An airport's own engineering workshop needs a security patrol robot for the kerb outside its terminals. Drivers stop where they may not, and officers spend whole shifts walking up to each car. The robot should patrol the kerb, approach a waiting car, show and speak a message to the driver, flash warning lights, and record what is ahead and behind. Text on its back tells following traffic and pedestrians what it is doing. It shares the pavement with passengers and luggage.

The workshop builds and maintains the fleet itself, with hand tools and ordinary spare parts. A dead robot must be pushed away by two people.

| Need | Target or limit |
|---|---|
| Built a year | 24 |
| Height, width, length | at most 1,750, 650 and 800 mm |
| Mass | at most 125 kg |
| Driver's display | the airport's 21.5-inch monitor, 292 × 510 mm, upright, VESA 100 × 100; image between 0.65 and 1.4 m above ground |
| Text at the back | at least 60 mm high |
| Patrol on one charge | 8 h at 240 W average |
| Recharge | unattended, within 10 h |
| Speed on the level | at least 0.8 m/s, at most 1.1 m/s |
| Ground | wet paving, 1:12 ramps meeting 1:20 crossfalls, 6 mm lips |
| Stop from top speed, wet and level | within 0.5 m, and before any kerb edge |
| Push on the standing robot | 150 N at 1 m height, any direction, without tipping |
| Weather | rain to IPX4 at open electronics; air to 40 °C |
| Battery change | one person, 15 minutes |
| Cost | €30,000 each in parts and work; €40,000 for all special tooling |

# The design

**A tall, narrow thing on a wet ramp**

Three figures shape the base. The ramp sets the drive: at the 125 kg limit, 1:12 pulls back with 125 × 9.81 × 0.083 = 102 N, and 2 % rolling resistance adds 25 N. With 200 mm wheels that is 6.3 N m for each of two. The push sets the footprint: 150 N at 1 m is 150 N m of tipping moment. The width limit stops me from solving that with a wide stance alone.

I budget 100 kg. Adding up the pieces gives about 108 kg without cables, with the centre of mass about 430 mm high and 5 mm ahead of the axle. Both are estimates until the first robot is weighed, so I calculate with 108 kg.

The robot must turn beside a car without swinging its tail into people. With the driven axle near one end, the far end would sweep about 0.6 m. With two driven wheels in the middle, steered by their difference in speed, the furthest point is the nose, 359 mm from the axle. That needs castors at both ends, and I put four of them as far out as they can swivel inside the skin.

Six wheels on a rigid frame lose their grip, however. Trailing castors touch the ground 182 mm ahead of the axle and 248 mm behind it. Where level ground meets a 1:12 ramp under the axle, a fixed drive wheel hangs 182 × 248 / 430 / 12 = 8.7 mm in the air. So the frame stands on its castors, and each drive wheel trails on a swing arm 115 mm behind a cross shaft, with 16 mm of rise and 22 mm of drop. A 4 mm wire spring, 36 mm across with nine coils, gives 8.8 N/mm. Pressed 28 mm, it pushes with 248 N. With the weight of arm and wheel each tyre carries about 290 N, 55 % of the total on the two.

Soft springs would let a standing robot rock. The dampers therefore have a valve that closes with the brakes. The whole weight then resists a push: 1,060 N × 0.177 m = 188 N m forward, the weakest direction.

**Drive in 60 mm**

The battery and its cable lanes take the middle of the base. Between the side wall at 120 mm and the tyre's inner face at 180 mm there are 60 mm, too little for a motor and gearbox in line with the wheel. A hub motor puts the motor inside the wheel. The one I choose gives 7 N m rated and 18 N m peak, against 6.3 N m needed. At 570 degrees a second it runs at 0.99 m/s. Its spring brake holds 8 N m, against 5.1 N m on the ramp.

A 6 mm lip needs more. The tyre then bears on the lip 81 mm behind the shaft, with 290 × 115 / 81 = 412 N. At 34 mm from the axle that takes 14 N m, within the peak, and a friction of 0.36. I count on 0.4 in the wet, so this is close.

The arm is milled from 6061 plate, 32 mm thick. The tyre runs 61 mm outboard of the damper, so the arm twists on its two bushes. With 380 N on the rubber buffer that is 23 N m, or 1.4 kN on each bush 17 mm apart: 4.5 MPa. A steel cap clamps the axle's flats. The weakest piece in this path is the M6 thread of the damper's eye screws. If the whole 125 kg stood on one locked damper, 1.2 kN at 6 mm would bend the thread's root to about 690 MPa, which calls for class 12.9 screws; their preload and fatigue need a sum before release. The same load presses the bushes with about 14 MPa.

**Heavy below, tested before it is dressed**

The floor is 7.94 mm steel, welded to 3.04 mm walls and bulkheads. Laser-cut sheet needs no tooling, and here its weight lies where I want it. Eight hours at 240 W take 1.92 kWh. A pack of 25.6 V and 90 Ah holds 2.3 kWh, so a shift uses 83 %. It weighs 18 kg and slides out astern along a pan 110 mm above the ground, so nobody lifts it into a tower.

A skin that carried the load would save the cage, but every unit would then have to be wired inside a closed shell. I use four 30 × 30 mm aluminium posts with shelves between them, built and tested on the bench. At the deck, the 150 N push adds only 92 N m / 0.27 m / 2 = 170 N to each post.

The monitor hangs on the front posts. The 13 dot-matrix modules round the back of the head are 80 mm high, with eight rows of dots. The lidar stands on four pillars above everything else, for a clear view all round. A safety scanner looks out of a slot in the nose. Two cliff sensors look at the ground 509 mm ahead of the front castors, and two more look down behind the rear ones. One camera looks astern and four look ahead.

**Nineteen shells on €40,000**

Injection tools for panels this size would spend the tooling money on one or two shells. Thermoforming 3 mm ASA over a simple raised tool leaves about €2,100 for each of the 19. It asks for draft, rounded creases and routed openings. The small fittings behind the skin are mostly one of a kind, so they are sintered from PA12 without tools.

Most joints that stay shut are bonded over straps 4 or 5 mm thick. In the upper skin, joints that open close on foam, 6 mm thick and squeezed to 4. ASA grows: 752 mm × 95 × 10⁻⁶ × 40 K = 2.9 mm. The upper shells therefore hang from the head plate, and their feet can slide 3 mm. Dark shells in the sun and 40 °C air can gain 60 K, or 4.3 mm, so that gap must grow.

Two fans draw air through washable mats and blow it up ducts into the head. It falls past the electronics and leaves through the deck. The base is open below, so the motors, dampers, sensors and battery there are sealed. The light rings are not yet, and must be. The battery's plug and the disconnect switch sit high behind the skirt and have to pass the spray test.

**Leads, assembly and service**

Each motor lead leaves through the hollow axle and passes a notch in the wall, 32 mm wide for its M23 plug. A loom rises on each side of the tower. Where a lead runs to a cover that comes off, it has a keyed plug.

The frame is welded and coated first, then gets castors, arms, dampers and motors. The finished tower is bolted on. The skirt and nose follow, then the upper shells, the sign and the cap with the lidar. The chin and side panels go on under them, on studs and screws, so they come off again without disturbing the tower's skin. Battery, door and hatch come last. Breakers, reset, brake releases and filter drawers sit behind one locked hatch.

**Check against the brief**

- Size: met, for 1,750, 650 and 800 mm. 1,552 mm high, 582 mm over the side camera pods, 694 mm long; the changes below make it 620 mm wide and 734 mm long.
- Mass: met by estimate as drawn, at about 108 of 125 kg, plus cables; what the changes below add has still to be worked out, and the whole to be weighed.
- Display: met. VESA 100; the window runs from 759 to 1,259 mm, within 650 to 1,400 mm.
- Text: met, 74 mm over eight dots, for 60 mm.
- Patrol: met on paper, 83 % of a new pack; one worn below that must be replaced. Recharge: two copper pads under the nose meet a dock at 10 A, so 75 Ah take 7.5 of the 10 h with all else off; the dock must still be designed, and the charge tested on it.
- Speed: met, 0.99 m/s, between 0.8 and 1.1 m/s.
- Ground: ramp torque is met, 7 N m for 6.3 N m. The ramp with crossfall takes an estimated 14 of the 22 mm of drop. That and the lip are to be tested in the wet; a lip on a ramp has yet to be calculated.
- Stop: with the motors braking at 160 N, 160 N / 108 kg = 1.5 m/s², or 0.43 of the 0.5 m with 0.1 s of delay; the controller must be set so. If it fails, the spring brakes close 0.5 s later: with the same 0.1 s before it, 0.99 × 0.6 + 0.33 = 0.92 m, a miss, so the relay's delay must fall to 0.07 s. Down a ramp the motors' stop would take 0.84 m, so speed there is held to 0.5 m/s. The front cliff sensors see 0.51 m ahead of the castors. The rear ones see only 89 mm, and 29 mm until the castors have swung round, so the robot backs at no more than 0.25 m/s. Until they have, even that is too fast, as it takes 46 mm to stop. The robot must therefore cover its first 0.3 m astern, ten times the castors' trail, at 0.1 m/s, from which it stops in 13 mm; the model lacks this limit so far. To be tested.
- Push: missed on ramps. On level ground it is met by calculation, 188 N forward for 150 N. Facing down a 1:12 ramp, the centre of mass moves 36 mm toward the front castors and only about 150 N is left, with no margin. The nose and front castors must therefore move 40 mm ahead: 1,060 N × 0.181 m then leaves 192 N, and the length grows to 734 mm. The cliff sensors' aim and the arms' drop have to be worked out again. The same push would also set it rolling, as 150 N and 88 N of slope exceed the brakes' 160 N, so its program must never let it wait on a ramp. After a safety stop there, 72 N is still enough to roll it, until the push ends and the brakes hold again. Brakes of 238 N × 0.1 m / 2 = 12 N m, and more grip than the tyres' 232 N, must prevent that. To be tested.
- Weather: IPX4 to be tested; how hot the electronics get in 40 °C air is not calculated yet, and must be.
- Battery change: two door screws, a plug and a strap; to be timed.
- Dead robot: met by calculation. With both brakes released by hand, two people push it up the ramp with 127 N, 64 N each.
- 24 a year and cost: not costed, which must come before building. Formed shells, laser-cut sheet, untooled nylon and bought drives serve it.

Some weak spots stay open. At full drop a spring presses with only 37 N, and the grip left there must be checked. Kerbs can be crossed only at ramps. The door's screws are reached from below, close to the ground. Changing a fan means taking all the upper shells off.

**Still too easy to push over**

While it drives, the dampers are free: about 82 N at 1 m lifts the rear castors, and about 68 N m sideways starts it rocking. Someone who leans on it could bring it down on a passenger, so its castors must stand 60 mm further out on each side, with the rear cliff sensors moved out too, under a skirt that grows from 500 to 620 mm. Leaning 3° sideways, with the far wheel at full drop, it then still resists 1,060 N × 0.179 m = 190 N m; this must be tested with the dampers free before release. The floor, the shells round the base, their joint with the narrower tower and the mass that all this adds have still to be worked out.

None of these changes is in the model that follows yet, and no robot may be released without them.

design.py (build123d, millimetres) builds the pieces and their assembly, and ends with product, the parts list, where each made piece names the folder of its shop programs. Its other words: bodies: what moves as one, the first standing still; joins: how the copies of a body hold; joints: a tree, each at 0 in the pose drawn; stops: copies that meet at the end of a range; loops: pins that close a linkage; rolls: how it runs on the floor; springs: their two ends; cables: drawn only; order: each copy with the way it comes from, and how far; show: about six seconds of the product at work; along: threaded on before the wire is fixed; yearly: how many are made in a year; spec: the ratings, loads, sizes and flows of such a product; drives: what moves each axis. Part 1 of 6:

FILE: design.py
"""Kerbside patrol robot: a differential-drive tower with a display in front (+y) and a text sign round the back of its head."""
import math
from functools import cache, partial
from itertools import accumulate, pairwise

from build123d import *


# ---------------------------------------------------------------- skin
WALL = 3  # thermoformed ASA, after drawing
SEAM = 0.6  # joint between two shells
BOND = 0.15  # glue line
BLEND = 5  # creases are rounded so far to each side
TIP = 2  # taken off the sharp corners of a shell
SKIRT_Z, WAIST_Z = 50, 385  # lower edge of the shells; joint between base and tower
FLOAT = 3  # the upper shells hang from the head plate, and may grow so far downward in the sun
BASE_TOP = WAIST_Z - FLOAT
SLOT_Z = (184, 226)  # scanner slot
SILL_Z, LINTEL_Z = 463, 925  # hatch opening
LIP_Z, BAND_Z, BROW_Z = 1120, (1166, 1247), 1265
HEAD_Y = -100  # upright axis of neck, lip, band and brow
HEAD_R, BAND_R = 237, 225
FLANK_X, LEAN = 240, 0.05  # half width at the waist joint; the tower leans in
SLANT = 0.305  # the navy strips lean back
STEP, STEP_RUN = 10, 22  # bevel from the navy frame down to the hatch
CHEEK_BEVEL = 2.5  # run of the bevel along the orange edge, for each millimetre of its depth
COLLAR_Y, NECK_Y = -186, -150  # bonded joints of the navy frame
BIB_Z, BIB_BACK = 715, 193  # bonded joint between bib and cheeks
HUB_Z = 203  # centre of the round side covers
BOSS_D, BOSS_TOP_D, BOSS_H, GROOVE_D, COVER_D = 272, 216, 8, 200, 186
PANEL_REAR = ((-195, WAIST_Z), (-235, (WAIST_Z + SKIRT_Z) / 2), (-195, SKIRT_Z))  # (y, z) on the side panel's arcs
PANEL_FRONT = ((185, WAIST_Z), (229, 210), (203, SKIRT_Z))
PANEL_DEPTH, PANEL_BEVEL = 22, 5
SLOT_BEVEL = (12, 3.6)  # under the scanner slot: height, depth
PANEL_LINES, LINE_DEPTH = ((-137, SLOT_Z[0]), (-40, 339)), 0.7  # fine lines from the boss to the rear edge: where each starts
SONAR_Z, SONAR_SLOT, SONAR_X = 362, (244, 32), (-93, -31, 31, 93)
EYE_Z, EYE_D, EYE_SLOT = 1025, 126, (330, 52)
EAR_Y, EAR_Z = -110, 1021
VENT = ((-75, 399, 4), (111, 399, 4), (101, 432, 4), (-63, 432, 4))  # (y, z, corner radius)
SIDE_STROBE = (45, 1139)  # (y, z)
STROBE = (70, 18, 10)  # four-lamp LED bar
FACE_Y, FACE_R = 275, 374  # the display face is a cylinder
WINDOW, WINDOW_Z = (274, 500), 1009
BROW_SLOT, BROW_SLOT_Z = (244, 34), 1291
FACE_CAMERAS = ((1343, (66, 40)), (690, (34, 34)))  # height, opening
POD_X, POD_Z = 177, 1001
LOCK_Z = 890
PEDESTAL_R, PEDESTAL_Y, PEDESTAL_Z = 74, (-142, 150), 1460
LIDAR_Y = 20

# Plan rows of the shells: z, y on the centre line, then the creases (x, y) or (x, y, bulge of the stretch before it).
SKIRT_ROWS = ((15, -331, (194, -291), (250, -162)), (339, -331, (194, -291), (250, -162)), (343, -329, (193, -289), (249, -162)),
              (381, -326, (192, -286), (249, -162)), (387, -320, (188, -281), (243, -162)), (420, -320, (188, -281), (243, -162)))
REAR_PANEL = (260, 338, 4)  # the battery door, raised on the skirt: width, top, height
NOSE_ROWS = ((20, 333, (188, 265), (250, 163)), (120, 355, (197, 288), (261, 172)), (175, 359, (199, 293), (264, 178)),
             (187, 346, (190, 281), (250, 178)), (215, 346, (190, 281), (250, 178)))
CHIN_ROWS = ((200, 359, (198, 294), (277, 170)), (415, 322, (194, 260), (250, 156)))
COLLAR_ROWS = ((360, -323, (191, -282), (252, -164)), (SILL_Z - STEP_RUN, -320, (189, -278), (249, -164)),
               (SILL_Z + 4, -308, (181, -267), (236, -164)), (490, -308, (181, -267), (236, -164)))
HATCH_ROWS = ((430, -311, (185, -269), (228, -186), (231, -114), (239, 60)),
              (960, -302, (141, -242), (181, -186, 3), (201, -114, 4), (209, 60)))
FRONT_ROWS = ((355, 331, (193, 273), (267, 150)), (615, 294, (207, 210), (251, 71)), (645, 277, (209, 203), (249, 62)),
              (1000, 208, (227, 118), (234, -47)), (1090, 240, (226, 147), (238, -130)), (1300, 314, (223, 215), (238, -130)))
FACE_ROWS = ((615, 277, (138, 251), (178, 220), (222, 90)), (690, FACE_Y, (138, 241), (178, 205), (222, 90)), (745, FACE_Y, (150, 243.6), (188, 178), (226, 90)),
             (1000, FACE_Y, (150, 243.6), (218, 116.5), (232, 90)), (BROW_Z, FACE_Y, (150, 243.6), (222, 213), (245, 90)), (1415, FACE_Y, (150, 243.6), (222, 213), (245, 90)))
# Half of the opening for the display face: (x, z) or (x, z, corner radius), from its lowest point round to its highest.
FACE_EDGE = ((0, 646), (146, 652, 60), (210, 985, 200), (210, 1332, 36))
FACE_TOP, FACE_BACK = 1381, 129
# The crown, ring by ring from outside in: (radius, z) round the back, then (x, y, z) up one side to the top.
CROWN_RINGS = (((243.5, 1180), (210, 238, 1180), (198, 247, 1180), (187, 257, 1180), (170, 268, 1180), (134, 282, 1180), (72, 296, 1180), (0, 301, 1180)),
               ((241.2, 1205), (206, 230.5, 1205), (202, 228, 1275), (196, 230, 1311), (175, 241, 1336), (132, 259, 1356), (70, 275, 1370), (0, 281, 1375)),
               ((239.2, 1235), (226.2, 206, 1235), (221, 204.5, 1290), (214.5, 209, 1329), (192, 223, 1357), (143, 241, 1378), (75, 256, 1392), (0, 261, 1397)),
               ((236.3, 1285), (229.6, 58, 1285), (225, 99, 1306), (216.5, 123, 1348), (195, 137, 1393), (145, 144, 1422), (75, 147, 1438), (0, 148, 1442)),
               ((201, 1320), (197, 42, 1320), (194.5, 68, 1331), (186, 85, 1355), (167, 93, 1381), (127, 99, 1402), (68, 102, 1414), (0, 103, 1418)),
               ((60, 1350), (58, 0, 1350), (56, 12, 1350), (52, 22, 1350), (45, 30, 1350), (35, 36, 1350), (19, 40, 1350), (0, 41, 1350)))
CROWN_FRONT = 180  # its arch is cut no further back than this
DOME_EDGE_R = 208  # the crown's opening: round the back, then (x, y) to the middle of the ridge
DOME_EDGE = ((203, 40), (197, 88, 30), (172, 104, 60), (72, 111, 200))
# The dome's plan at each height: z, half width, y of its back, half width in front.
DOME_ROWS = ((1275, 210, -342, 199), (1305, 208, -310, 196), (1335, 197, -273, 192), (1362, 184, -236, 183), (1385, 163, -202, 163), (1403, 127, -169, 124), (1412, 83, -138, 74), (1416, 45, -105, 32))
DOME_Z, DOME_FRONT = 1300, 128
DOME_HOLE = (124, 238, -11)  # under the pedestal: width, length, middle


def flank_x(z):
    return FLANK_X - LEAN * (z - WAIST_Z)


def hatch_y(z):
    return 23 - SLANT * (z - SILL_Z)


def cheek_y(z):
    return 186 - SLANT * (z - WAIST_Z)


HATCH_EDGE = ((-400, SILL_Z), (hatch_y(SILL_Z), SILL_Z, 30), (hatch_y(LINTEL_Z), LINTEL_Z, 35), (-400, LINTEL_Z))
CHEEK_EDGE = ((-400, 300), (cheek_y(300), 300), (cheek_y(LIP_Z), LIP_Z, 65), (-400, LIP_Z))


# ---------------------------------------------------------------- fittings in the skin
LINER, LAP, RAIL_T, LUG_T, LUG_W = 2.5, 6, 6, 8, 24  # printed liners and fixing rails behind the shells
STRAP_T, STRAP_LAP, STRAP_END = 4, 18, 27  # printed straps behind the bonded joints: thickness, lap on each shell, how far short of an edge they end
SEAL, SEAL_SQUEEZE = (9, 6), 2  # foam strips in the joints that open: width and thickness; they are squeezed by a third
FLANGE_T, FLANGE_TOE, FLANGE_LAP, SHORT_LAP = 2.5, 1.2, 12, 7.5  # printed flanges behind them: thickness, seam to foam, bonded lap, the same beside a window or strap
NECK_RAMP = 12  # sealant eases the step from neck to flank under the foam
GASKET, GASKET_SEAT, GASKET_HOLE = (44, 16, 3), 2, 2.8  # foam under each lamp, tight on its lead
COVER_T, DIFFUSER_T, LED_RING = 5, 3, (204, 184, 2.5)
EYE_DEPTH, EYE_Y, EYE_BEZEL, EYE_STROBE = 8, -312, (108, 78, 46), (36, 194)  # strobes: angle from the back, radius of their seat
EAR_ROOT, EAR_SHOULDER, EAR_BARREL = (140, 205), (124, 238), (88, 291)  # (diameter, x)
EAR_LOBE = (32, 5)  # the end of the barrel is cut flat at the lens, with a lobe over it: diameter, thickness
EAR_CAMERA_X, EAR_CAMERA_Y, EAR_SCREWS = 264, -80, ((-76, -36), (-76, 36), (-140, 0))  # screws: y, height above the axis
POD_FRONT, POD_BACK = (256, (42, 108)), (130, (60, 52))  # y, section
POD_SCREWS, POD_CABLE = ((190, -18), (190, 18)), (170, 10)  # (y, height above the middle)
SONAR_DEPTH, BROW_DEPTH, BROW_STROBE_X = 12, 9, 73
SIDE_STROBE_X = 222  # its seat
PANE_T, BAND_END = 2, 130
PEDESTAL_CHAMFER, PEDESTAL_RING, HUMP = 116, (112, 1469), ((-16, 16), (-75, -33), 1484)
STOP_Y, STOP_Z = -134, 1437
LIDAR_D, LIDAR_Z, LIDAR_STACK = 103, 1472, (20, 38, 22)  # foot, window, cap
LIDAR_PINS = 88.9  # 1/4-20 camera thread between two 4 mm dowel holes
CAMERA_D, CAMERA_L, SONAR_D, SONAR_L, STROBE_HOLES = 22, 24, 19, 22, 60
CAMERA_SEAT = CAMERA_D + 2 * BOND  # bedded in sealant
SHELL_SCREW_HOLE, LEAD_HOLE = 3.2, 10  # a lamp's plug passes its hole

# ---------------------------------------------------------------- base
CLEAR = {3: 3.4, 4: 4.5, 5: 5.5, 6: 6.6, 8: 9}  # clearance holes
INSERT_D, INSERT_L = 6, 8  # M5
HEAVY, THICK, PLATE, SHEET, THIN, TRAY_T, CARRIER_T = 7.94, 6.35, 4.76, 3.04, 1.9, 2.28, 1.52  # stock sheet
WHEEL_D, WHEEL_W, TRACK, AXLE_D, AXLE_FLATS = 200, 50, 410, 20, 17
AXLE_Z = WHEEL_D / 2
CASTOR_D, CASTOR_H, CASTOR_TRAIL, CASTOR_HOLES = 75, 100, 30, (61.5, 51.5)
REAR_CASTOR, FRONT_CASTOR = (144, -218), (140, 212)  # as far out as they can swivel inside the shells
FLOOR_TOP, DECK_Z = CASTOR_H + HEAVY, WAIST_Z - THICK
SIDE_X, SIDE_Y, SIDE_FLANGE, SIDE_RELIEF = 117, (-236, 250), 27, 14  # inner face of the side walls, their ends, their top flange, the room over a castor's screw
SIDE_OUT = SIDE_X + SHEET
BULKHEAD_Y, BULKHEAD_H, PORTAL = (-146, 147), 264, (184, 331)  # their rear faces; the battery's way through the rear one: width, top
LANE_SLOT, LANE_AT, EDGE_STRIP = (50, 20), (103, 150), 1.5  # cable slots beside the battery, and their lining
FLOOR_HOLE, FLOOR_HOLES = 22, ((62, 262), (-62, 262))  # leads of the charging pads
BAFFLE_Y, BAFFLE_X = 103, (SIDE_OUT + 0.3, 232)
MOTOR_WAY, MOTOR_WAY_X = (32, 170), 92  # each motor's lead and its M23 plug pass here: width and top of the wall's notch; the end of the floor's cut-out
FLOOR_EDGE = ((100, -312, 100), (184, -287, 6), (195, -264, 10), (226, -168, 10), (226, -112, 5), (120.5, -112, 0.5), (120.5, -18, 3), (MOTOR_WAY_X, -18, 10),
              (MOTOR_WAY_X, 18, 10), (120.5, 18, 3), (120.5, 112, 0.5), (226, 112, 5), (226, 180, 10), (178, 280, 20), (100, 324, 40))
DECK_EDGE = ((140, -291, 30), (178, -266, 20), (229, -160, 10), (229, 155, 10), (178, 252, 20), (100, 297, 40))
DECK_OPENINGS = (((170, 216), -33), ((150, 110), 190))  # ways for cables and spent air: size, y
LINER_EDGE = ((SIDE_OUT + 0.3, BULKHEAD_Y[1] + SHEET), (SIDE_OUT + 0.3, 100, 3), (232, 100, 3), (232, 205, 3), (213, 215, 3), (211, 230), (185, 279, 10), (110, 325, 150), (34, 340, 3), (34, 262, 5))
DECK_SCREWS = [(s * 104, y) for s in (1, -1) for y in (-215, -100, 135, 230)]
SKIRT_LOW, SKIRT_HIGH, NOSE_LOW, CHIN_LOW, CHIN_HIGH, DOOR_FOOT = (120, -291), (133, -279), (85, 308), (55, 329), (110, 279), (70, -299)  # (x, y) of the screws that hold each shell, and of the studs at the chin's top
PANEL_X, PANEL_Y = 216, 138
# Side panels and chin are screwed on from below, and studs at their tops snap into grommets under the deck: they come off with the tower's skin in place.
CATCH, CATCH_DROP, CATCH_HOLE, STUD = (20, 28, 44), 32, (12, 8), (14, 8.2, 9.4)  # hole and bore of the grommet; a stud's shoulder, neck and bulb
NECK_TOP, CHEEK_TOP = (52, -279), (190, 84)  # the upper shells hang on these screws
COLLAR_FOOT, VENT_FOOT, BIB_FOOT, FOOT_SCREW, FOOT_PIN = (70, -279), (212, 160), (70, 282), (6, 16), (8, 24)  # and their feet slide on shoulder screws and pins
PEG_X, PEG_Y, PEG_Z, PEG_D, PEG_HOLE, HORN_T = 112, -262, 486, 10, 10.6, 12  # the hatch's pegs
WING_PEG, WING_BLOCK_Y = (206, 30, 560), (-49, -25)  # a peg at the front of each wing, and the block that carries it
EJECTOR_Z, EJECTOR, EJECTOR_TIP, EJECTOR_STROKE = 508, (12, 45), 2.5, 15
SCANNER_Y, SCANNER_Z, SCANNER_HOLES, BRACKET_SCREW, BLOCK_GRIP = 300, 145, (40, 24), (52, 313), 4.5
PAD, PAD_X, PAD_Y, PAD_Z = (36, 22), 21, 326, 71
# Each pad's screw draws pad, brass sleeve, washer and ring terminal together, metal on metal; the nylon carries none of that load.
PAD_SUNK, PAD_SLEEVE, PAD_WASHER, PAD_TERMINAL, SPRING_WASHER = 2, (8, 5.3, 24), (15, 5.3, 1), (9.5, 5.3, 1), (9.2, 5.1, 1.2)  # outside, bore, length
TERMINAL_BARREL, TERMINAL_REACH = (5.6, 6.7), (7.5, 21.8)  # bore and outside of its sleeve; from the screw to its ends
CLIFF, CLIFF_HOLES, REAR_CLIFF = (30, 13, 10), 22, (172, -277)
FRONT_CLIFF, CLIFF_DIP, CLIFF_TOE, CLIFF_RISE, CLIFF_FOOT = (152, 232), 27, 14, 13, (-22, 4)  # the front pair look through the slot, at the ground 500 ahead of the castors and 35 outside the tyres
BATTERY, PAN_Y, PAN_RIM = (180, 280, 220), -290, 22  # it slides out astern
BATTERY_Y, BATTERY_Z = BULKHEAD_Y[1] - BATTERY[1] / 2, FLOOR_TOP + THIN
HOLD_DOWN = (22, 24)  # an angle over each upper edge of the battery: its legs across and down
PLUG_X, PLUG_Z, LINTEL_HOLE_Z = -62, 295, 353
STRAP_SCREW_X, STRAP_BUFFER_X, STRAP_Z = 106.5, 60, 230
ISOLATOR, ISOLATOR_HOLES, RESET, RELEASE, RELEASE_PULL = (-150, -232), 50, (150, -232), (180, -130), 20
FEED_HOLE, TRUNK_HOLE, RING_SOCKET = (69, -203), 30, (55, 350)

# ---------------------------------------------------------------- running gear
# The frame stands on four castors. Each drive wheel trails on a swing arm, and a spring on its damper presses it down: the two tyres carry 55 % of the weight.
# The dampers lock when the brakes close, so that the whole weight resists a push on the standing robot.
PIVOT_Y, PIVOT_D, PIVOT_L, SWING = 115, 20, 317, (-8, 11)  # the wheel rises 16 and drops 22
SUPPORT, SUPPORT_RISE, SUPPORT_HOLES, SUPPORT_FOOT, SUPPORT_CLAMP = (20, 60, 51), 31, 45, 10, (30, 45.5)  # shaft support SK20
PIVOT_Z = CASTOR_H - SUPPORT_RISE
ARM_W, ARM_R, ARM_PLAY, BUSH_D, BUSH_L, BUSH_T, BUSH_FLANGE, WASHER = 32, 20, 0.25, 23, 16.5, 1.5, 30, (24, 8.4, 2)
ARM_X = PIVOT_L / 2 - ARM_PLAY - BUSH_T - ARM_W
SUPPORT_X, ARM_MIDDLE = ARM_X - BUSH_T - ARM_PLAY - SUPPORT[0] / 2, ARM_X + ARM_W / 2
ARM_AXLE = (-PIVOT_Y, AXLE_Z - PIVOT_Z)  # in the arm's own plane
ARM_TOP, ARM_END = 88, -186
CAP, CAP_T, CAP_HOLES, CAP_GAP = (64, ARM_W), 15.88, 40, 1.5  # it bears on the axle's flat alone; its screws are tightened to 25 N m
EYE_LOW_Z, EYE_HIGH_Z, EYE_PIN, EYE_W, RECESS_R = 146, 316, 8, 12, 13
DAMPER_BOSS, DAMPER_D = (26, 18), 24  # diameter, length; tapped M6
DAMPER_X = SIDE_OUT + DAMPER_BOSS[1] + EYE_W / 2
DAMPER_BARREL, DAMPER_BORE, DAMPER_LOCK = (204, 300), (18, 212, 296), (20, 40, 288)  # heights; the bore's diameter and ends; the solenoid's diameter, reach and height
SPRING_WIRE, SPRING_D, SPRING_COILS, SPRING_FREE, SPRING_L, SPRING_Z = 4, 36, 9, 128, 100, 172  # 8.8 N/mm: 248 N as fitted, 37 N at full drop, 380 N on the buffer
SPRING_SEAT, SEAT_THREAD = (40, 6), (22, 162, 178)  # the lower seat is a ring that sets the load, on M22 x 1 between two heights
BUFFER_H, BUFFER_TIP, BUFFER_Y = 15, 12, -45  # over the end of each arm; the damper ends the drop
BUFFER_Z = PIVOT_Z + ARM_TOP / math.cos(math.radians(SWING[0])) - (PIVOT_Y - BUFFER_Y + BUFFER_TIP / 2) * math.tan(math.radians(SWING[0])) + BUFFER_H
LOCK_LEAD = (-58, 350)  # (y, z) where a damper's lead passes the wall

# ---------------------------------------------------------------- tower
POST, POST_X, POST_Y, POST_LIP = 30, 135, (-170, 165), 2.2  # 30 x 30 with 8 mm slots
POSTS = [(s * POST_X, y) for s in (1, -1) for y in POST_Y]
POST_OUT, TOWER_Y = POST_X + POST / 2, (POST_Y[0] - POST / 2, POST_Y[1] + POST / 2)
HEAD_Z, HEAD_PLATE_R = 1137, 199  # the surround's flanges pass its edge
HEAD_TOP = HEAD_Z + HEAVY
TRAY_Y, TRAY_Z, TRAY_SCREW_Z = POST_Y[0] + POST / 2, (400, 600), (420, 580)  # the power tray stands behind the hatch
DIN_Z, DIN_L, DIN_SCREW_X = 560, 196, 70  # a 35 mm top-hat rail on each face, EN 60715
BREAKER_X, SMALL_BREAKER_X, REGULATOR_X, FUSE_X, RELAY_X = -69, -23, 16, 39, 67  # toward the hatch
CONTACTOR_X, PRECHARGE_X, CONVERTER_X = (-69, -13), 33, 72  # on the far face
CONTROLLER, CONTROLLER_Z, CONTROLLER_HOLES = (150, 76, 32), 448, (140, 50)
# Its sockets face ahead, over the deck's opening: (x, z) of two M23 for the motors, and of five M12
MOTOR_SOCKETS, SIGNAL_SOCKETS = ((22, 430), (-22, 430)), {"left lock": (57, 430), "right lock": (-57, 430), "stop": (42, 468), "logic": (0, 468), "can": (-42, 468)}
VENT_PLATE_Z, VENT_SCREW_Z = (390, 546), (410, 530)
FAN, FAN_HOLES, FAN_AT, FAN_CUT = (120, 25), 105, (60, 474), 114
FILTER, FILTER_GRIP, DRAWER_RIM, DRAWER_GRID, DRAWER_PLAY, DRAWER_GRIP, DRAWER_LIFT = (86, 108, 7), 0.6, 3, 1.4, 0.3, 26, 120  # a mat in a drawer that lifts out of its hood
DRAWER = (FILTER[0] + 2 * DRAWER_RIM, FILTER[1] + 2 * DRAWER_RIM, FILTER[2] + DRAWER_GRID)
FAN_FACE, HOOD_WALL, HOOD_GRIP = POST_OUT + TRAY_T + FAN[1], 2, 3
HOOD_X = FAN_FACE + HOOD_WALL + DRAWER[2] + 2 * DRAWER_PLAY
HOOD_Y, HOOD_SIDE = (-88, FAN_AT[0] + FAN[0] / 2), ((223.5, 397.5), (223.5, 436), (213, 462), (204, FAN_AT[1] + FAN[0] / 2))  # (x, z) up its outer side
DUCT, DUCT_WALL, DUCT_X, DUCT_Z, DUCT_SOCKET = (54, 110), 1.5, 149, 582, 18  # flat ventilation duct from each fan up into the head
ELBOW_SIDE = ((128, 412), (POST_OUT, 412), (POST_OUT, 548), (178.3, 570), (178.3, 600), (119.7, 600), (119.7, 572), (106, 545), (106, 440))  # (x, z)
ELBOW_SCREWS, ELBOW_LUG, CLINCH = [(FAN_AT[0] + s * 67, 510) for s in (1, -1)], 4, (7.9, 2, 5.4, 0.9)  # clinch nut M4: body, height, shank, its length
LOOM, GUIDE_Z, GUIDE_T, GUIDE_FOOT, GUIDE_RING = (160, -124), 742, 12, 8, (34, 26, 9)  # a loom rises on each side; ring: outside, bore, gap
SPEAKER_CUT, SPEAKER_HOLES, SPEAKER_AT, SPEAKER_SIDE = 73, 63, (-45, 440), 78
SHELF_Z, SHELF_FLANGE, SHELF_SCREW, BAY_Y, VESA = (690, 810), 30, 19, (-82, 100), 100  # VESA 100 x 100, M4
SHELF_HOLE, SHELF_SOCKET, SOCKET_HOLE = (96, 18), (88, -152), 16.2
BOARD, BOARD_T, STANDOFF_L = (150, 116), 1.6, 15
SIDE_PLUG_X, SIDE_PLUG_Y = 68, {"ring": -42, "red": -14, "fan": 0, "side": 14, "brow": 28, "white": 42}  # a row of headers down each side of the board
END_PLUGS = {"sonar": (-30, -51), "sign": (6, -51), "usb": (27, -57), "supply": (0, 52)}
FUSE_BLOCK, FUSE_BLOCK_Y, FUSE_BLOCK_HOLES = (100, 36, 30), -164, 84
LCD, LCD_BACK, LCD_SCREW_Z, LCD_PORT_X = (292, 510, 30), (200, 260, 14), 55, 50  # 21.5 inch, upright
SIGN_R, SIGN_STEP, SIGN_MODULE, SIGN_HOLES, SIGN_FOOT = 203, 22.5, 80, ((28, 28), (-28, -28)), 18
SIGN_Z = sum(BAND_Z) / 2
PILLAR_D, PILLAR_PITCH, PILLAR_PILOT, MAST, MAST_Z, MAST_BOSS_D, MAST_SCREWS = 19.05, 92, (19.4, 2), (116, 134, 8), 1440, 98, (50, 116)
HEAD_HOLE = (0, -130)  # the head's cables pass here

# ---------------------------------------------------------------- details of the made pieces
BEHIND = WALL + BOND
ACROSS, BETWEEN_PANELS = (-300, 300), (PANEL_BEVEL + TIP - FLANK_X, FLANK_X - PANEL_BEVEL - TIP)
ARM_EYE, ARM_EAR, CAP_THREAD = (ARM_AXLE[0], EYE_LOW_Z - PIVOT_Z), DAMPER_X - EYE_W / 2 - ARM_X, 18
EDGE = 0.5
POST_BORE, POST_THREAD = 6.8, 24
PILLAR_THREAD, PILLAR_L = 19, MAST_Z + PILLAR_PILOT[1] - HEAD_TOP
MAST_H, MAST_R, MAST_POCKET, DOWEL, DOWEL_DEPTH = LIDAR_Z - MAST_Z, 10, (60, 23), (4, 12), 8
O_RING, O_RING_SEAT, O_RING_Z = (97, 3), (102.8, 4), 1465  # bore and cord; diameter and width of its groove: 20 % squeeze
LIDAR_GLAND, LIDAR_LEAD_Z, LEAD_WAY, LEAD_WAY_Y, CURB = (9, 8), LIDAR_Z + 5, (18, 16), -62, (1.5, 6)  # the lidar's plug passes this opening, which has a curb
LIDAR_LEAD_D, LEAD_WAY_R = 6, 2.5
HUMP_SCREW, HUMP_GRIP, ACCESS_HOLE = (11.5, -44), 4, 12
SONAR_GRIP, SONAR_BEAD = 0.6, 1.4
EYE_SPLIT, LOCK_GRIP, LOCK_KEEPER = EYE_D / 2 + LAP + 2, 16.2, (30, 20)  # the keeper's half width, and its lower end above the lock
# The lock has two points: a pin on the tail of its cam throws a bolt down behind a keeper on the sill, and then stands at dead centre.
BOLT_W, BOLT_THROW, BOLT_PIN, BOLT_TIP_Z, BOLT_PLAY, BOLT_DEPTH, BOLT_GUIDE, BOLT_GUIDE_Z = 16, 16, 6, 458.5, 0.3, LOCK_GRIP + 6, (30, 20), (486, 830)
BAND_PANE_R, BAND_PANE_Z = BAND_R - BEHIND, (BAND_Z[0] - 9, BAND_Z[1] + 10)
DISPLAY_PANE_R, DISPLAY_PANE = FACE_R - BEHIND, (WINDOW[0] + 18, WINDOW[1] + 16)
COVER_EDGE = 2

# ---------------------------------------------------------------- bought parts and cable ways
SOCKET_HEADS = {5: (8.5, 4), 6: (10, 5), 8: (13, 6)}  # ISO 4762: head, key
BUTTON_HEADS = {3: (5.7, 1.65, 2), 4: (7.6, 2.2, 2.5), 5: (9.5, 2.75, 3), 8: (14, 4.4, 5)}  # ISO 7380: head, height, key
SHOULDER_SCREWS = {6: (5, 9.5, 10, 4.5, 3), 8: (6, 11, 13, 5.5, 4)}  # ISO 7379: thread, its length, head, its height, key
LOCK_NUTS = {4: (7, 3.2, 5), 5: (8, 4.7, 6.3)}  # ISO 10511: flats, hexagon, height
WELD_NUTS = {5: (10, 4, 7, 0.7), 6: (11, 5, 8, 0.75)}  # DIN 929: flats, height, pilot, its length
WELD_NUT_HOLE = {d: size[2] + 0.2 for d, size in WELD_NUTS.items()}
HUB_CASE_D, HUB_GAP_D, HUB_BEARING, AXLE_END, BRAKE = 156, 132, (42, 12), ARM_X + 2 - TRACK / 2, (100, -47, -26.5)
BRAKE_DISC, BRAKE_GAP, BRAKE_LUG = (88, -33, -30), 0.2, (-37, 62)  # the release cable's lug: along the axle, above it
HUB_BEARING_Z = (-WHEEL_W / 2 + 1, 9)
PORT, PORT_PITCH, PORT_Z, LEAD_PLUG_L = (15, 12, 8), 22, 16, 22
PLUG, PLUG_DEPTH, PLUG_GRIP = (47, 21, 63), 25, 0.06
ROUND_SOCKET, ROUND_PLUG_L = (16, 15, 5), 45  # M12: thread in the panel, its length, depth of the plug's seat
COLLAR = (16, 12)  # a keyed socket that stands out of a case
SOCKET_RISE, MOTOR_PLUG, SIGNAL_PLUG = 6, (23, 12, 64), (12, 9, ROUND_PLUG_L)  # on the motor controller; a plug's thread, how deep it goes, its length
DIN_H = 7.5
BREAKER, SMALL_BREAKER, CONTACTOR = (54, 85, 72, 22), (36, 85, 72, 22), (54, 85, 66, 16)
PRECHARGE = (22.5, 85, 66, 16)
RELAY, CONVERTER, REGULATOR, FUSE_TERMINAL = (45, 100, 116, 30), (40, 125, 120, 4), (35, 90, 55, 8), (6.2, 58, 56, 10)
ISOLATOR_H, KNOB_SEAT = 44, THICK + 16
NAVIGATOR, ANALYSER, ROUTER = (170, 126, 56), (190, 160, 72), (140, 116, 34)
FUSE_PITCH = 14
STROBE_SEAT_T = 6
STOP_RISE_H, STOP_TRAVEL, STOP_DEPTH = 39, 5, 47
BEND = 3.6  # radius, in cable diameters
UP, DOWN, AHEAD, ASTERN, LEFT, RIGHT = (0, 0, 1), (0, 0, -1), (0, 1, 0), (0, -1, 0), (1, 0, 0), (-1, 0, 0)
SIDES = (1, -1)


# ---------------------------------------------------------------- modelling helpers
def outline(points):
    """A face in XY through (u, v) or (u, v, corner radius)."""
    face = Face(Wire.make_polygon([p[:2] for p in points]))
    for u, v, *r in points:
        if r and r[0] > 0:
            face = face.fillet_2d(r[0], [face.vertices().sort_by_distance((u, v, 0))[0]])
    return face if face.normal_at().Z > 0 else -face


def grown(points, by):
    """The corners of an anticlockwise outline, moved outward."""
    out = []
    for a, p, b in zip((points[-1], *points), points, (*points[1:], points[0])):
        into, away = (Vector(*p[:2]) - Vector(*a[:2])).normalized(), (Vector(*b[:2]) - Vector(*p[:2])).normalized()
        q = Vector(*p[:2]) + Vector(into.Y + away.Y, -into.X - away.X) * (by / (1 + into.dot(away)))
        out.append((q.X, q.Y, *(max(r + math.copysign(1, into.cross(away).Z) * by, 0.5) for r in p[2:])))
    return out


def both_sides(half):
    """A whole outline from its right half."""
    return [*half, *((-p[0], *p[1:]) for p in half[::-1] if p[0])]


def ramp(points, plane, slope, heights):
    """A drafted pad or pocket: the outline lies in the plane and grows by slope for each millimetre above it."""
    return Solid.make_loft([plane.offset(h) * outline(grown(points, h * slope)).outer_wire() for h in heights], True)


def block(x, y, z):
    """A box between three pairs of limits."""
    return Solid.make_box(x[1] - x[0], y[1] - y[0], z[1] - z[0], Plane((x[0], y[0], z[0])))


def stretch(points, steps=None):
    """A line, an arc through three points, or a spline through more."""
    if len(points) > 3:
        return Edge.make_spline(points, parameters=[step / steps[-1] for step in steps])
    flat = len(points) == 2 or (points[1] - points[0]).cross((points[2] - points[0]).normalized()).length < 0.02
    return Edge.make_line(points[0], points[-1]) if flat else Edge.make_three_point_arc(*points)


def heading(points, k):
    return ((points[min(k + 1, len(points) - 1)] - points[k]).normalized() if k + 1 < len(points) else Vector()) + ((points[k] - points[k - 1]).normalized() if k else Vector())


def sunk(normals, depth):
    """The shortest move that takes a point that deep under each of the faces that meet in it."""
    rows = [sum((n * n.dot(e) for n in normals), e * 0.004) for e in (Vector(1, 0, 0), Vector(0, 1, 0), Vector(0, 0, 1))]
    push, volume = sum(normals, Vector()) * -depth, rows[0].dot(rows[1].cross(rows[2]))
    return Vector(*(push.dot(rows[(k + 1) % 3].cross(rows[(k + 2) % 3])) / volume for k in range(3)))


def round_corners(ring):
    """A ring with a short arc at each crease between its stretches."""
    edges = [stretch(run) for run in ring]
    ends = [(edge @ (BLEND / edge.length * (k > 0)), edge @ (1 - BLEND / edge.length * (k < len(ring) - 1))) for k, edge in enumerate(edges)]
    out = [[ends[0][0], edges[0] @ 0.5, ends[0][1]]]
    for k in range(1, len(ring)):
        a, b, cos = ends[k - 1][1], ends[k][0], math.cos(math.radians((edges[k - 1] % 1).get_angle(edges[k] % 0) / 2))
        out += [[a, ring[k][0] + ((a + b) / 2 - ring[k][0]) * (cos / (1 + cos)), b], [b, edges[k] @ 0.5, ends[k][1]]]
    return out


def round_ridges(rings):
    """Three close rings in place of each one at which the skin turns sharply."""
    mix = lambda a, b, t: [[p + (q - p) * t for p, q in zip(*runs)] for runs in zip(a, b)]
    flat = lambda ring: [p for run in ring for p in run]
    out = [rings[0]]
    for low, ring, high in zip(rings, rings[1:], rings[2:]):
        if max((q - p).get_angle(r - q) for p, q, r in zip(*map(flat, (low, ring, high)))) < 25:
            out.append(ring)
            continue
        a, b = (mix(ring, other, min(BLEND * len(flat(ring)) / sum((p - q).length for p, q in zip(flat(ring), flat(other))), 0.3)) for other in (low, high))
        out += [a, mix(mix(a, b, 0.5), ring, 0.32), b]
    return [*out, rings[-1]]


def blended(rings, depth):
    """A lofted body with round creases. Far under the skin they are left sharp."""
    return lofted(round_ridges([*map(round_corners, rings)]) if depth < BLEND else rings, depth)


def lofted(rings, depth=0, smooth=False, overhang=-1):
    """A solid through rings of stretches, which run anticlockwise and rise; with a depth, what lies that far under its skin."""
    steps = [[sum((p - q).length for ring in rings for p, q in zip(ring[s][:k], ring[s][1:])) for k in range(len(run))] for s, run in enumerate(rings[0])]
    if depth:
        moved = []
        for i, ring in enumerate(rings):
            normals = {}
            for s, run in enumerate(ring):
                edge = stretch(run, steps[s])
                for k, p in enumerate(run):
                    along = edge % 0 if k == 0 else edge % 1 if k == len(run) - 1 else heading(run, k)
                    column = [r[s][k] for r in rings]
                    ups = [heading(column, i)] if smooth else [column[j + 1] - column[j] for j in (i - 1, i) if 0 <= j < len(rings) - 1]
                    normals.setdefault(tuple(p), []).extend(n for up in ups if (n := along.cross(up).normalized()).Z > overhang)
            runs = [[p + sunk(normals[tuple(p)], depth) for p in run] for run in ring]
            level = sum(p.Z for run in runs for p in run) / sum(map(len, runs))
            moved.append([[Vector(p.X, p.Y, level) for p in run] for run in runs] if i in (0, len(rings) - 1) else runs)
        rings = moved
    shut = lambda ring: [] if (ring[0][0] - ring[-1][-1]).length < 1e-6 else [Edge.make_line(ring[-1][-1], ring[0][0])]
    return Solid.make_loft([Wire([*map(stretch, ring, steps), *shut(ring)]) for ring in rings], not smooth)


def plan_ring(z, middle, *creases):
    """One row as a ring: an arc across the centre line, and the stretches that follow on each side."""
    way = math.copysign(1, middle)
    right = []
    for a, b in zip(creases, creases[1:]):
        p, q = Vector(*a[:2], z), Vector(*b[:2], z)
        right.append([p, (p + q) / 2 + (q - p).normalized().cross(Vector(0, 0, -way)) * sum(b[2:]), q])
    left = [[Vector(-p.X, p.Y, z) for p in run[::-1]] for run in right[::-1]]
    ring = [*left, [left[-1][-1], Vector(0, middle, z), right[0][0]], *right]
    return ring if way < 0 else [run[::-1] for run in ring[::-1]]


@cache
def rows_body(rows, depth):
    return blended([plan_ring(*row) for row in rows], depth)


@cache
def head_body(profile, depth):
    """The back of the head: (radius, z) turned about its axis, and run on forward with the draft that its tool needs."""
    end = math.radians(87)
    rows = [(z, HEAD_Y - r, (r * math.sin(end), HEAD_Y - r * math.cos(end)), (r * math.sin(end) + 3, HEAD_Y + 45)) for r, z in profile]
    return lofted([plan_ring(*row) for row in rows], depth)


def flank_plane(out=0.0, lean=LEAN):
    """The leaning side of the tower, with y and z as its own axes."""
    return Plane((FLANK_X + lean * WAIST_Z + out, 0, 0), (0, 1, 0), (1, 0, lean))


def on_plane(points, lean=LEAN):
    return [(y, z * math.hypot(1, lean), *r) for y, z, *r in points]


# ---------------------------------------------------------------- bodies under the shells; depth 0 is the outside, WALL the forming tool
@cache
def skirt_body(depth):
    width, top, height = REAR_PANEL
    back, (x, y) = SKIRT_ROWS[0][1:3]
    radius = (x * x + (y - back) ** 2) / 2 / (y - back)
    def ring(z, out, half):  # the field follows the skirt's arc, and its edges slope down into it
        spot = lambda u, by: Vector(u, back + radius - math.sqrt((radius + by) ** 2 - u * u), z)
        return [[spot(-half - 12, -8), spot(-half, out)], [spot(-half, out), spot(0, out), spot(half, out)], [spot(half, out), spot(half + 12, -8)]]
    field = blended([ring(20, height, width / 2 - height), ring(top - 8, height, width / 2 - height), ring(top + 6, -6, width / 2 - height)], depth)
    return rows_body(SKIRT_ROWS, depth).fuse(field)


def panel_outline(by=0.0, past=30):
    """The side panel between its two arcs, run on above and below."""
    arcs = []
    for arc in (PANEL_FRONT, PANEL_REAR):
        circle = Edge.make_three_point_arc(*arc)
        centre, r, way = circle.arc_center, circle.radius + by, math.copysign(1, arc[1][0])
        arcs.append([Vector(centre.X + way * math.sqrt(r * r - (z - centre.Y) ** 2), z) for z in (SKIRT_Z - past, arc[1][1], WAIST_Z + past)])
    front, rear = arcs
    return Face(Wire([stretch(front), stretch([front[2], rear[2]]), stretch(rear[::-1]), stretch([rear[0], front[0]])]))


@cache
def panel_body(depth):
    mitre = depth * 0.41
    levels = ((FLANK_X - PANEL_DEPTH - 8, -depth), (FLANK_X - PANEL_BEVEL - mitre, -1.4 - depth), (FLANK_X - depth, -1.4 - PANEL_BEVEL - mitre))
    tray = Solid.make_loft([Plane.YZ.offset(x) * panel_outline(by).outer_wire() for x, by in levels], True)
    run, (rise, sink), x = (BOSS_D - BOSS_TOP_D) / 2 / BOSS_H, SLOT_BEVEL, FLANK_X - depth * 1.04
    bevel = extrude(Plane.XZ * outline(((x + sink, SLOT_Z[0] - 2 * rise), (x + sink, SLOT_Z[0] + 3 * rise), (x - 1.5 * sink, SLOT_Z[0] + rise / 2))), 300, AHEAD, mode=Mode.PRIVATE)
    boss = Solid.make_cone(BOSS_D / 2 + 2 * sink * run - depth / 7, BOSS_TOP_D / 2 - depth / 7, BOSS_H + 2 * sink, Plane((FLANK_X - 2 * sink - depth, 0, HUB_Z), z_dir=(1, 0, 0)))
    return tray.cut(bevel).fuse(boss)


@cache
def neck_body(depth):
    low, high = LINTEL_Z + STEP_RUN, LIP_Z - 22
    return head_body(((flank_x(low) - 12, 885), (flank_x(low) - 12, LINTEL_Z - 5), (flank_x(low), low), (flank_x(high), high), (flank_x(high) + 16, LIP_Z + 5), (flank_x(high) + 16, 1160)), depth)


@cache
def flank_body(depth):
    """The leaning plane that runs into the neck's cone, with the bevel round the hatch and the flare under the orange edge."""
    def ring(z, rounded):
        r = flank_x(z)
        back = [Vector(r * math.cos(a) if rounded else r, HEAD_Y - (r if rounded else 230) * math.sin(a), z) for a in (0.55, 0.275, 0)]
        return [[Vector(150, back[0].Y, z), back[0]], back, [back[2], Vector(r, 230, z)], [Vector(r, 230, z), Vector(150, 230, z)]]
    side = lofted([ring(350, False), ring(520, False), ring(820, True), ring(1160, True)], depth)
    slope = STEP_RUN / STEP
    pocket = ramp(on_plane((*HATCH_EDGE[:2], (hatch_y(LINTEL_Z), LINTEL_Z, 30), (-400, LINTEL_Z + 90))), flank_plane(-STEP - depth * math.hypot(1, 1 / slope)), slope, (-8, STEP + 6))
    foot = ((400, 360), (400, 1250), (-400, 1250), (-400, LIP_Z - 22), (cheek_y(LIP_Z - 22) - 26, LIP_Z - 22, 50), (cheek_y(360) + 3, 360))
    rise = ramp(on_plane(foot), flank_plane(-depth * math.hypot(1, 0.6)), -1 / 0.6, (-14, 20)) & block((0, 300), (-195, 225), (355, 1155))
    return side.cut(pocket).fuse(rise & lofted([plan_ring(z, HEAD_Y - r, (r - 0.01, HEAD_Y - 2), (r, 240)) for z, r in ((340, 262), (1170, 219))], depth))


@cache
def cheek_body(depth):
    """The front body with the bevel along its rear edge and the recess that the text band runs out in."""
    lean = 0.024
    bevel = ramp(on_plane(CHEEK_EDGE, lean), flank_plane(-3 - depth * math.hypot(1, 1 / CHEEK_BEVEL), lean), CHEEK_BEVEL, (-9, 40))
    low, high = BAND_Z[0] - 5, BAND_Z[1] + 5
    steep, gentle = depth * 0.41, depth * 0.14  # how far the foot of a slope moves under the skin
    floor = ((-200, low - steep), (-72, low - steep), (-20, low - gentle), (104 + gentle, low - gentle), (132 + gentle, high + gentle), (HEAD_Y, high + steep), (-200, high + steep))
    spread = ((0, -17), (-4, -17), (8, -62), (46, -62), (68, 75), (0, 17), (0, 17))
    rim = [(y + u, z + v) for (y, z), (u, v) in zip(floor, spread)]
    recess = Solid.make_loft([Plane.YZ.offset(x - depth) * outline(p).outer_wire() for x, p in ((BAND_R, floor), (BAND_R + 17, rim))], True)
    rows = tuple((*row, (120, row[3][1] - 40)) for row in FRONT_ROWS)
    return rows_body(rows, depth).cut(bevel).cut(recess)


@cache
def bib_body(depth):
    """The front body with its two gills."""
    top, bottom = Vector(187, 223, 634), Vector(154, 284, 438)
    along = (top - bottom).normalized()
    out = along.cross(Vector(-0.82, 0.57, 0)).normalized() * -1
    length = (top - bottom).length
    gill = ramp(((0, -3), (length - 14, -4), (length - 24, 4), (26, 4)), Plane(bottom - out * (5 + depth * 1.1), along, out), 2.2, (0, 14))
    return rows_body(FRONT_ROWS[:4], depth).cut(gill, gill.mirror(Plane.YZ))


@cache
def lip_body(depth):
    return head_body(((215, 1085), (215, LIP_Z - 4), (HEAD_R, LIP_Z + 18), (HEAD_R, BAND_Z[0] - 17), (BAND_R, BAND_Z[0] - 5), (BAND_R, 1200)), depth)


def soffit_body(depth):
    return head_body(((BAND_R, 1210), (BAND_R, BAND_Z[1] + 5), (HEAD_R, BROW_Z - 1), (HEAD_R, 1300)), depth)


@cache
def crown_body(depth):
    rings = []
    for (r, z), *side in CROWN_RINGS:
        arch = [Vector(p) for p in both_sides(side)]
        left, right = Vector(-r, HEAD_Y, z), Vector(r, HEAD_Y, z)
        rings.append([[left, Vector(0, HEAD_Y - r, z), right], [right, arch[0]], arch, [arch[-1], left]])
    return lofted(round_ridges(rings), depth, overhang=-0.2)


@cache
def dome_body(depth):
    return lofted([plan_ring(z, back, (r * 0.9995, back + r * 0.968), (front, 170 - (z - 1275) / 12)) for z, r, back, front in DOME_ROWS], depth, True)


# ---------------------------------------------------------------- trimmed edges of the shells
def slot(size, at):
    """A slot with round ends: (length, width) about a point."""
    with BuildSketch() as sketch, Locations(at):
        SlotOverall(*size) if size[0] > size[1] else Circle(size[0] / 2)
    return sketch.face()


def pane(size, radius, at=(0, 0)):
    """A rectangle with round corners about a point."""
    return outline([(at[0] + u * size[0] / 2, at[1] + v * size[1] / 2, radius) for u, v in ((-1, -1), (1, -1), (1, 1), (-1, 1))])


def widened(face, by):
    return Face(face.outer_wire().offset_2d(by))


def notch(width, top):
    return outline(both_sides(((width / 2 + 30, 20), (width / 2, top, 12))))


@cache
def face_opening():
    """Front view of the opening that bib, cheeks and crown leave for the display face."""
    with BuildSketch() as sketch:
        with BuildLine():
            corners = both_sides([p[:2] for p in FACE_EDGE[1:]])
            Polyline(corners[:3])
            ThreePointArc(corners[2], (0, FACE_TOP), corners[3])
            Polyline(corners[3:])
            ThreePointArc(corners[5], FACE_EDGE[0], corners[0])
        make_face()
        for x, z, r in both_sides(FACE_EDGE[1:]):
            fillet(sketch.vertices().sort_by_distance((x, z, 0))[0], r)
    return sketch.face()


def door_outline(by=0.0):
    return outline(grown(both_sides(((REAR_PANEL[0] / 2, 20), (REAR_PANEL[0] / 2, REAR_PANEL[1] - 2.5, 4))), by))


def bib_outline(by=0.0):
    return outline(grown(both_sides(((187, 340), (208, BIB_Z, 10))), by))


def eye_opening():
    with BuildSketch() as sketch, Locations((0, EYE_Z)):
        Circle(EYE_D / 2)
        SlotOverall(*EYE_SLOT)
    return sketch.face()


def dome_opening():
    with BuildSketch() as sketch:
        with BuildLine():
            corners = both_sides(((DOME_EDGE_R, HEAD_Y), *(p[:2] for p in DOME_EDGE)))
            Polyline(corners)
            ThreePointArc(corners[-1], (0, HEAD_Y - DOME_EDGE_R), corners[0])
        make_face()
        for x, y, r in both_sides(DOME_EDGE[1:]):
            fillet(sketch.vertices().sort_by_distance((x, y, 0))[0], r)
    return sketch.face()


def band_opening():
    return outline(((-200, BAND_Z[0]), (97, BAND_Z[0], 14), (121, BAND_Z[1], 10), (-200, BAND_Z[1])))


def outside(face):
    """All that lies round an outline."""
    return Face.make_rect(3600, 3600) - face

@cache
def trims(shell):
    """What the router takes out of a formed shell: for each axis that it is cut along, the scrap faces."""
    beside = [panel_outline(0.3, 10)]
    return {
        "skirt": {"x": beside, "y": [door_outline(SEAM), slot(SONAR_SLOT, (0, SONAR_Z))]},
        "door": {"y": [outside(door_outline() - notch(190, 66))]},
        "nose": {"x": beside, "y": [notch(226, 84)]},
        "chin": {"x": beside},
        "panel": {"x": [slot((GROOVE_D, GROOVE_D), (0, HUB_Z)) + pane((200, SLOT_Z[1] - SLOT_Z[0]), 0, (170, sum(SLOT_Z) / 2))]},
        "flank": {"x": [outline(grown(((-400, SILL_Z), *HATCH_EDGE[1:3], (NECK_Y, LINTEL_Z), (NECK_Y, 1200), (-400, 1200)), 0)), outside(outline(grown(CHEEK_EDGE, -SEAM / 2))),
                        outline(VENT), slot((20, 20), (EAR_Y, EAR_Z))]},
        "neck": {"y": [eye_opening()]},
        "hatch": {"x": [outside(outline(grown(HATCH_EDGE, -SEAM)))], "y": [slot((19.2, 19.2), (0, LOCK_Z)) & pane((16.2, 30), 0, (0, LOCK_Z))]},
        "cheek": {"x": [outline(grown(CHEEK_EDGE, SEAM / 2)), band_opening(), slot((STROBE[0] + 1, STROBE[1] + 1), SIDE_STROBE)], "y": [face_opening() + bib_outline(SEAM)]},
        "bib": {"y": [outside(bib_outline()), face_opening()]},
        "face": {"y": [outside(widened(face_opening(), -SEAM)), pane(WINDOW, 22, (0, WINDOW_Z)), slot(BROW_SLOT, (0, BROW_SLOT_Z)),
                       *(slot(size, (0, z)) for z, size in FACE_CAMERAS)]},
        "crown": {"z": [dome_opening()], "y": [face_opening()]},
        "dome": {"z": [pane(DOME_HOLE[:2], 55, (0, DOME_HOLE[2]))]},
    }[shell]


TRIM_PLANES = {"x": Plane.YZ, "y": Plane.XZ, "z": Plane.XY}


def bores(shell):
    """What is drilled in a trimmed shell, for the screws of ears and lamp pods and the lamps' leads: (seat on the inside, diameter)."""
    if shell == "flank":
        return [(seat, SHELL_SCREW_HOLE) for seat in ear_screws()]
    return [(place, d) for seat, d in zip(pod_seats(), (SHELL_SCREW_HOLE, SHELL_SCREW_HOLE, LEAD_HOLE)) for place in (seat, flipped(seat))] if shell == "face" else []


def formed(body, limits, shell=None, ahead=None):
    """A thermoformed shell: the skin of a body between limits, less what is routed out. ahead: cuts along y reach no further back."""
    with BuildPart() as part:
        add(body(0))
        add(block(*limits), mode=Mode.INTERSECT)
        add(body(WALL), mode=Mode.SUBTRACT)
        for axis, faces in (trims(shell) if shell else {}).items():
            for face in faces:
                plane, reach = (Plane.XZ.offset(-400), 400 - ahead) if axis == "y" and ahead else (TRIM_PLANES[axis].offset(-1600), 3200)
                extrude(plane * face, reach, plane.z_dir, mode=Mode.SUBTRACT)
        for seat, d in bores(shell):
            add(rod(seat, d, -1, WALL + 1), mode=Mode.SUBTRACT)
    return part.part


# ---------------------------------------------------------------- shells
def nose_body(depth):
    return rows_body(NOSE_ROWS, depth)


def chin_body(depth):
    return rows_body(CHIN_ROWS, depth)


def collar_body(depth):
    return rows_body(COLLAR_ROWS, depth)


def hatch_body(depth):
    return rows_body(HATCH_ROWS, depth)


def face_body(depth):
    return rows_body(FACE_ROWS, depth)


def make_skirt():
    return formed(skirt_body, (BETWEEN_PANELS, (-400, PANEL_REAR[0][0] - TIP), (SKIRT_Z, BASE_TOP)), "skirt")


def make_battery_door():
    return formed(skirt_body, (ACROSS, (-400, -290), (SKIRT_Z, BASE_TOP)), "door")


def make_nose():
    return formed(nose_body, (BETWEEN_PANELS, (PANEL_FRONT[2][0] + TIP, 400), (SKIRT_Z, SLOT_Z[0])), "nose")


def make_chin():
    return formed(chin_body, ((TIP - FLANK_X, FLANK_X - TIP), (175, 400), (SLOT_Z[1], BASE_TOP)), "chin")


@cache
def make_left_side_panel():
    with BuildPart() as panel:
        add(formed(panel_body, ((FLANK_X - PANEL_DEPTH, 300), ACROSS, (SKIRT_Z, BASE_TOP)), "panel"))
        for y, z in PANEL_LINES:
            vee = outline(((FLANK_X - LINE_DEPTH, z), (FLANK_X + 1, z - LINE_DEPTH - 1), (FLANK_X + 1, z + LINE_DEPTH + 1)))
            extrude(Plane.XZ.offset(-y) * vee, y - PANEL_REAR[1][0], ASTERN, mode=Mode.SUBTRACT)
    return panel.part


def make_right_side_panel():
    return mirror(make_left_side_panel(), Plane.YZ)


def make_collar():
    return formed(collar_body, (ACROSS, (-400, COLLAR_Y - SEAM), (WAIST_Z, SILL_Z)))


@cache
def make_left_flank():
    return formed(flank_body, ((175, 300), (COLLAR_Y, 200), (WAIST_Z, LIP_Z)), "flank")


def make_right_flank():
    return mirror(make_left_flank(), Plane.YZ)


def make_neck():
    return formed(neck_body, (ACROSS, (-400, NECK_Y - SEAM), (LINTEL_Z, LIP_Z - SEAM / 2)), "neck")


def make_hatch():
    return formed(hatch_body, (ACROSS, (-400, 30), (SILL_Z + SEAM, LINTEL_Z - SEAM)), "hatch")


@cache
def make_left_cheek():
    return formed(cheek_body, ((150, 300), (HEAD_Y, 300), (WAIST_Z, BROW_Z)), "cheek")


def make_right_cheek():
    return mirror(make_left_cheek(), Plane.YZ)


def make_bib():
    return formed(bib_body, (ACROSS, (BIB_BACK, 400), (WAIST_Z, BIB_Z)), "bib")


def make_display_face():
    return formed(face_body, (ACROSS, (FACE_BACK, 400), (640, 1390)), "face")


def make_lip():
    return formed(lip_body, (ACROSS, (-400, HEAD_Y - SEAM), (LIP_Z + SEAM / 2, BAND_Z[0])))


def make_soffit():
    return formed(soffit_body, (ACROSS, (-400, HEAD_Y - SEAM), (BAND_Z[1], BROW_Z)))


def make_crown():
    return formed(crown_body, (ACROSS, (-400, 400), (BROW_Z + SEAM, 1500)), "crown", CROWN_FRONT)


def make_dome():
    return formed(dome_body, (ACROSS, (-400, DOME_FRONT), (DOME_Z, 1500)), "dome")


# ---------------------------------------------------------------- base frame: laser-cut steel, welded
def pair(x, *rest):
    """A point and its twin on the other side."""
    return [(x, *rest), (-x, *rest)]


def grid(size, at=(0, 0), turned=False):
    """The four corners of a hole pattern."""
    u, v = size[::-1] if turned else size
    return [(at[0] + a * u / 2, at[1] + b * v / 2) for a in (1, -1) for b in (1, -1)]


def holes(d, spots):
    """Through holes along z in the part that is being built."""
    with Locations(*spots):
        Cylinder(d / 2, 100, mode=Mode.SUBTRACT)


def bent(points, t):
    """The section of a bent sheet, with an inside radius of one thickness. The metal lies to the left of the points."""
    points = [Vector(p) for p in points]
    heads = [(b - a).normalized() for a, b in zip(points, points[1:])]
    near, far = [], []
    for p, into, away in zip(points, (heads[0], *heads), (*heads, heads[-1])):
        q, turn = p + Vector(-into.Y - away.Y, into.X + away.X) * (t / (1 + into.dot(away))), round(into.cross(away).Z, 6)
        near.append((p.X, p.Y, turn and (2 * t if turn > 0 else t)))
        far.append((q.X, q.Y, turn and (t if turn > 0 else 2 * t)))
    return outline([*near, *far[::-1]])


CASTORS = [*pair(*REAR_CASTOR), *pair(*FRONT_CASTOR)]
CASTOR_BOLTS = [spot for at in CASTORS for spot in grid(CASTOR_HOLES, at, turned=True)]
SUPPORT_BOLTS = grid((2 * SUPPORT_X, SUPPORT_HOLES), (0, PIVOT_Y))
CLIFF_SCREWS = [(x + s * CLIFF_HOLES / 2, y) for x, y in pair(*REAR_CLIFF) for s in (1, -1)]
CLIFF_MOUNTS = [Pos(s * FRONT_CLIFF[0], FRONT_CLIFF[1]) * Rot(0, 0, -s * CLIFF_TOE) for s in SIDES]
PANEL_SCREWS = grid((2 * PANEL_X, 2 * PANEL_Y))
ISOLATOR_SCREWS = [(ISOLATOR[0], ISOLATOR[1] + s * ISOLATOR_HOLES / 2) for s in (1, -1)]
TRAY_SCREWS = [(s * POST_X, z) for s in SIDES for z in TRAY_SCREW_Z]
FAN_SCREWS = grid((FAN_HOLES, FAN_HOLES), FAN_AT)


def make_floor():
    with BuildPart() as floor:
        extrude(outline(both_sides(FLOOR_EDGE)), HEAVY)
        holes(8, CASTOR_BOLTS)
        holes(6, SUPPORT_BOLTS)
        holes(5, pair(*DOOR_FOOT))
        holes(3, CLIFF_SCREWS)
        holes(LEAD_HOLE, pair(*REAR_CLIFF))
        holes(CLEAR[5], [*pair(*SKIRT_LOW), *pair(*NOSE_LOW), *pair(*BRACKET_SCREW), *PANEL_SCREWS])
        holes(FLOOR_HOLE, FLOOR_HOLES)
    return floor.part


@cache
def make_left_wall():
    """Side of the base, with a flange under the deck and a mouth for the scanner slot. It keeps the wheel's spray from the battery."""
    width, top = MOTOR_WAY
    with BuildPart() as wall:
        extrude(Plane.XZ.offset(-SIDE_Y[1]) * bent(((SIDE_OUT, FLOOR_TOP), (SIDE_OUT, DECK_Z), (SIDE_OUT - SIDE_FLANGE, DECK_Z)), SHEET), SIDE_Y[1] - SIDE_Y[0], (0, -1, 0))
        add(block((0, 200), (BULKHEAD_Y[1] + SHEET, 300), (SLOT_Z[0] - THIN, SLOT_Z[1] + THIN)), mode=Mode.SUBTRACT)
        for face in (slot((width, width), (0, top - width / 2)) + pane((width, 2 * top - width), 0), slot((SOCKET_HOLE, SOCKET_HOLE), RING_SOCKET), slot((FLOOR_HOLE, FLOOR_HOLE), LOCK_LEAD),
                     slot((SIDE_RELIEF, SIDE_RELIEF), (CASTOR_BOLTS[0][1], FLOOR_TOP)),
                     slot((CLEAR[6], CLEAR[6]), (0, EYE_HIGH_Z))):  # the damper's boss is welded on a mandrel through the last
            extrude(Plane.YZ.offset(SIDE_X) * face, SHEET, (1, 0, 0), mode=Mode.SUBTRACT)
        holes(WELD_NUT_HOLE[6], [(x, y, DECK_Z) for x, y in DECK_SCREWS if x > 0])
    return wall.part


def make_right_wall():
    return mirror(make_left_wall(), Plane.YZ)


def make_bulkhead():
    """The battery's stop. Its own y is the height above the ground."""
    middle = FLOOR_TOP + BULKHEAD_H / 2
    with BuildPart() as bulkhead:
        with BuildSketch():
            add(pane((2 * SIDE_X, BULKHEAD_H), 0, (0, middle)))
            add(pane((150, BULKHEAD_H - 50), 15, (0, middle)), mode=Mode.SUBTRACT)
            with Locations(*pair(*LANE_AT)):
                SlotOverall(*LANE_SLOT, rotation=90, mode=Mode.SUBTRACT)
        extrude(amount=SHEET)
    return bulkhead.part


def make_rear_bulkhead():
    """A portal that the battery slides through. Its own y is the height above the ground."""
    with BuildPart() as bulkhead:
        extrude(pane((2 * SIDE_X, BULKHEAD_H), 0, (0, FLOOR_TOP + BULKHEAD_H / 2)) - pane((PORTAL[0], 2 * PORTAL[1]), 1) - pane((PORTAL[0] + 8, 2 * (FLOOR_TOP + PAN_RIM + 2)), 2), SHEET)
        holes(WELD_NUT_HOLE[6], pair(STRAP_SCREW_X, STRAP_Z))
        holes(FLOOR_HOLE, [(PLUG_X, LINTEL_HOLE_Z)])
        holes(SOCKET_HOLE, [(-PLUG_X, LINTEL_HOLE_Z)])
    return bulkhead.part


def make_slot_liner():
    """Floor and roof of the scanner slot. The cliff sensors look through the roof's windows, and those in the floor drain it."""
    with BuildPart() as liner:
        extrude(outline(both_sides(LINER_EDGE)).cut(*(mount * pane((24, 28), 4, (0, 25)) for mount in CLIFF_MOUNTS)), THIN)
        holes(CLEAR[5], pair(*CHIN_LOW))  # in the slot's floor, for the driver
        holes(3, [mount * Pos(spot) for mount in CLIFF_MOUNTS for spot in pair(CLIFF_HOLES / 2, CLIFF_FOOT[0])])
    return liner.part
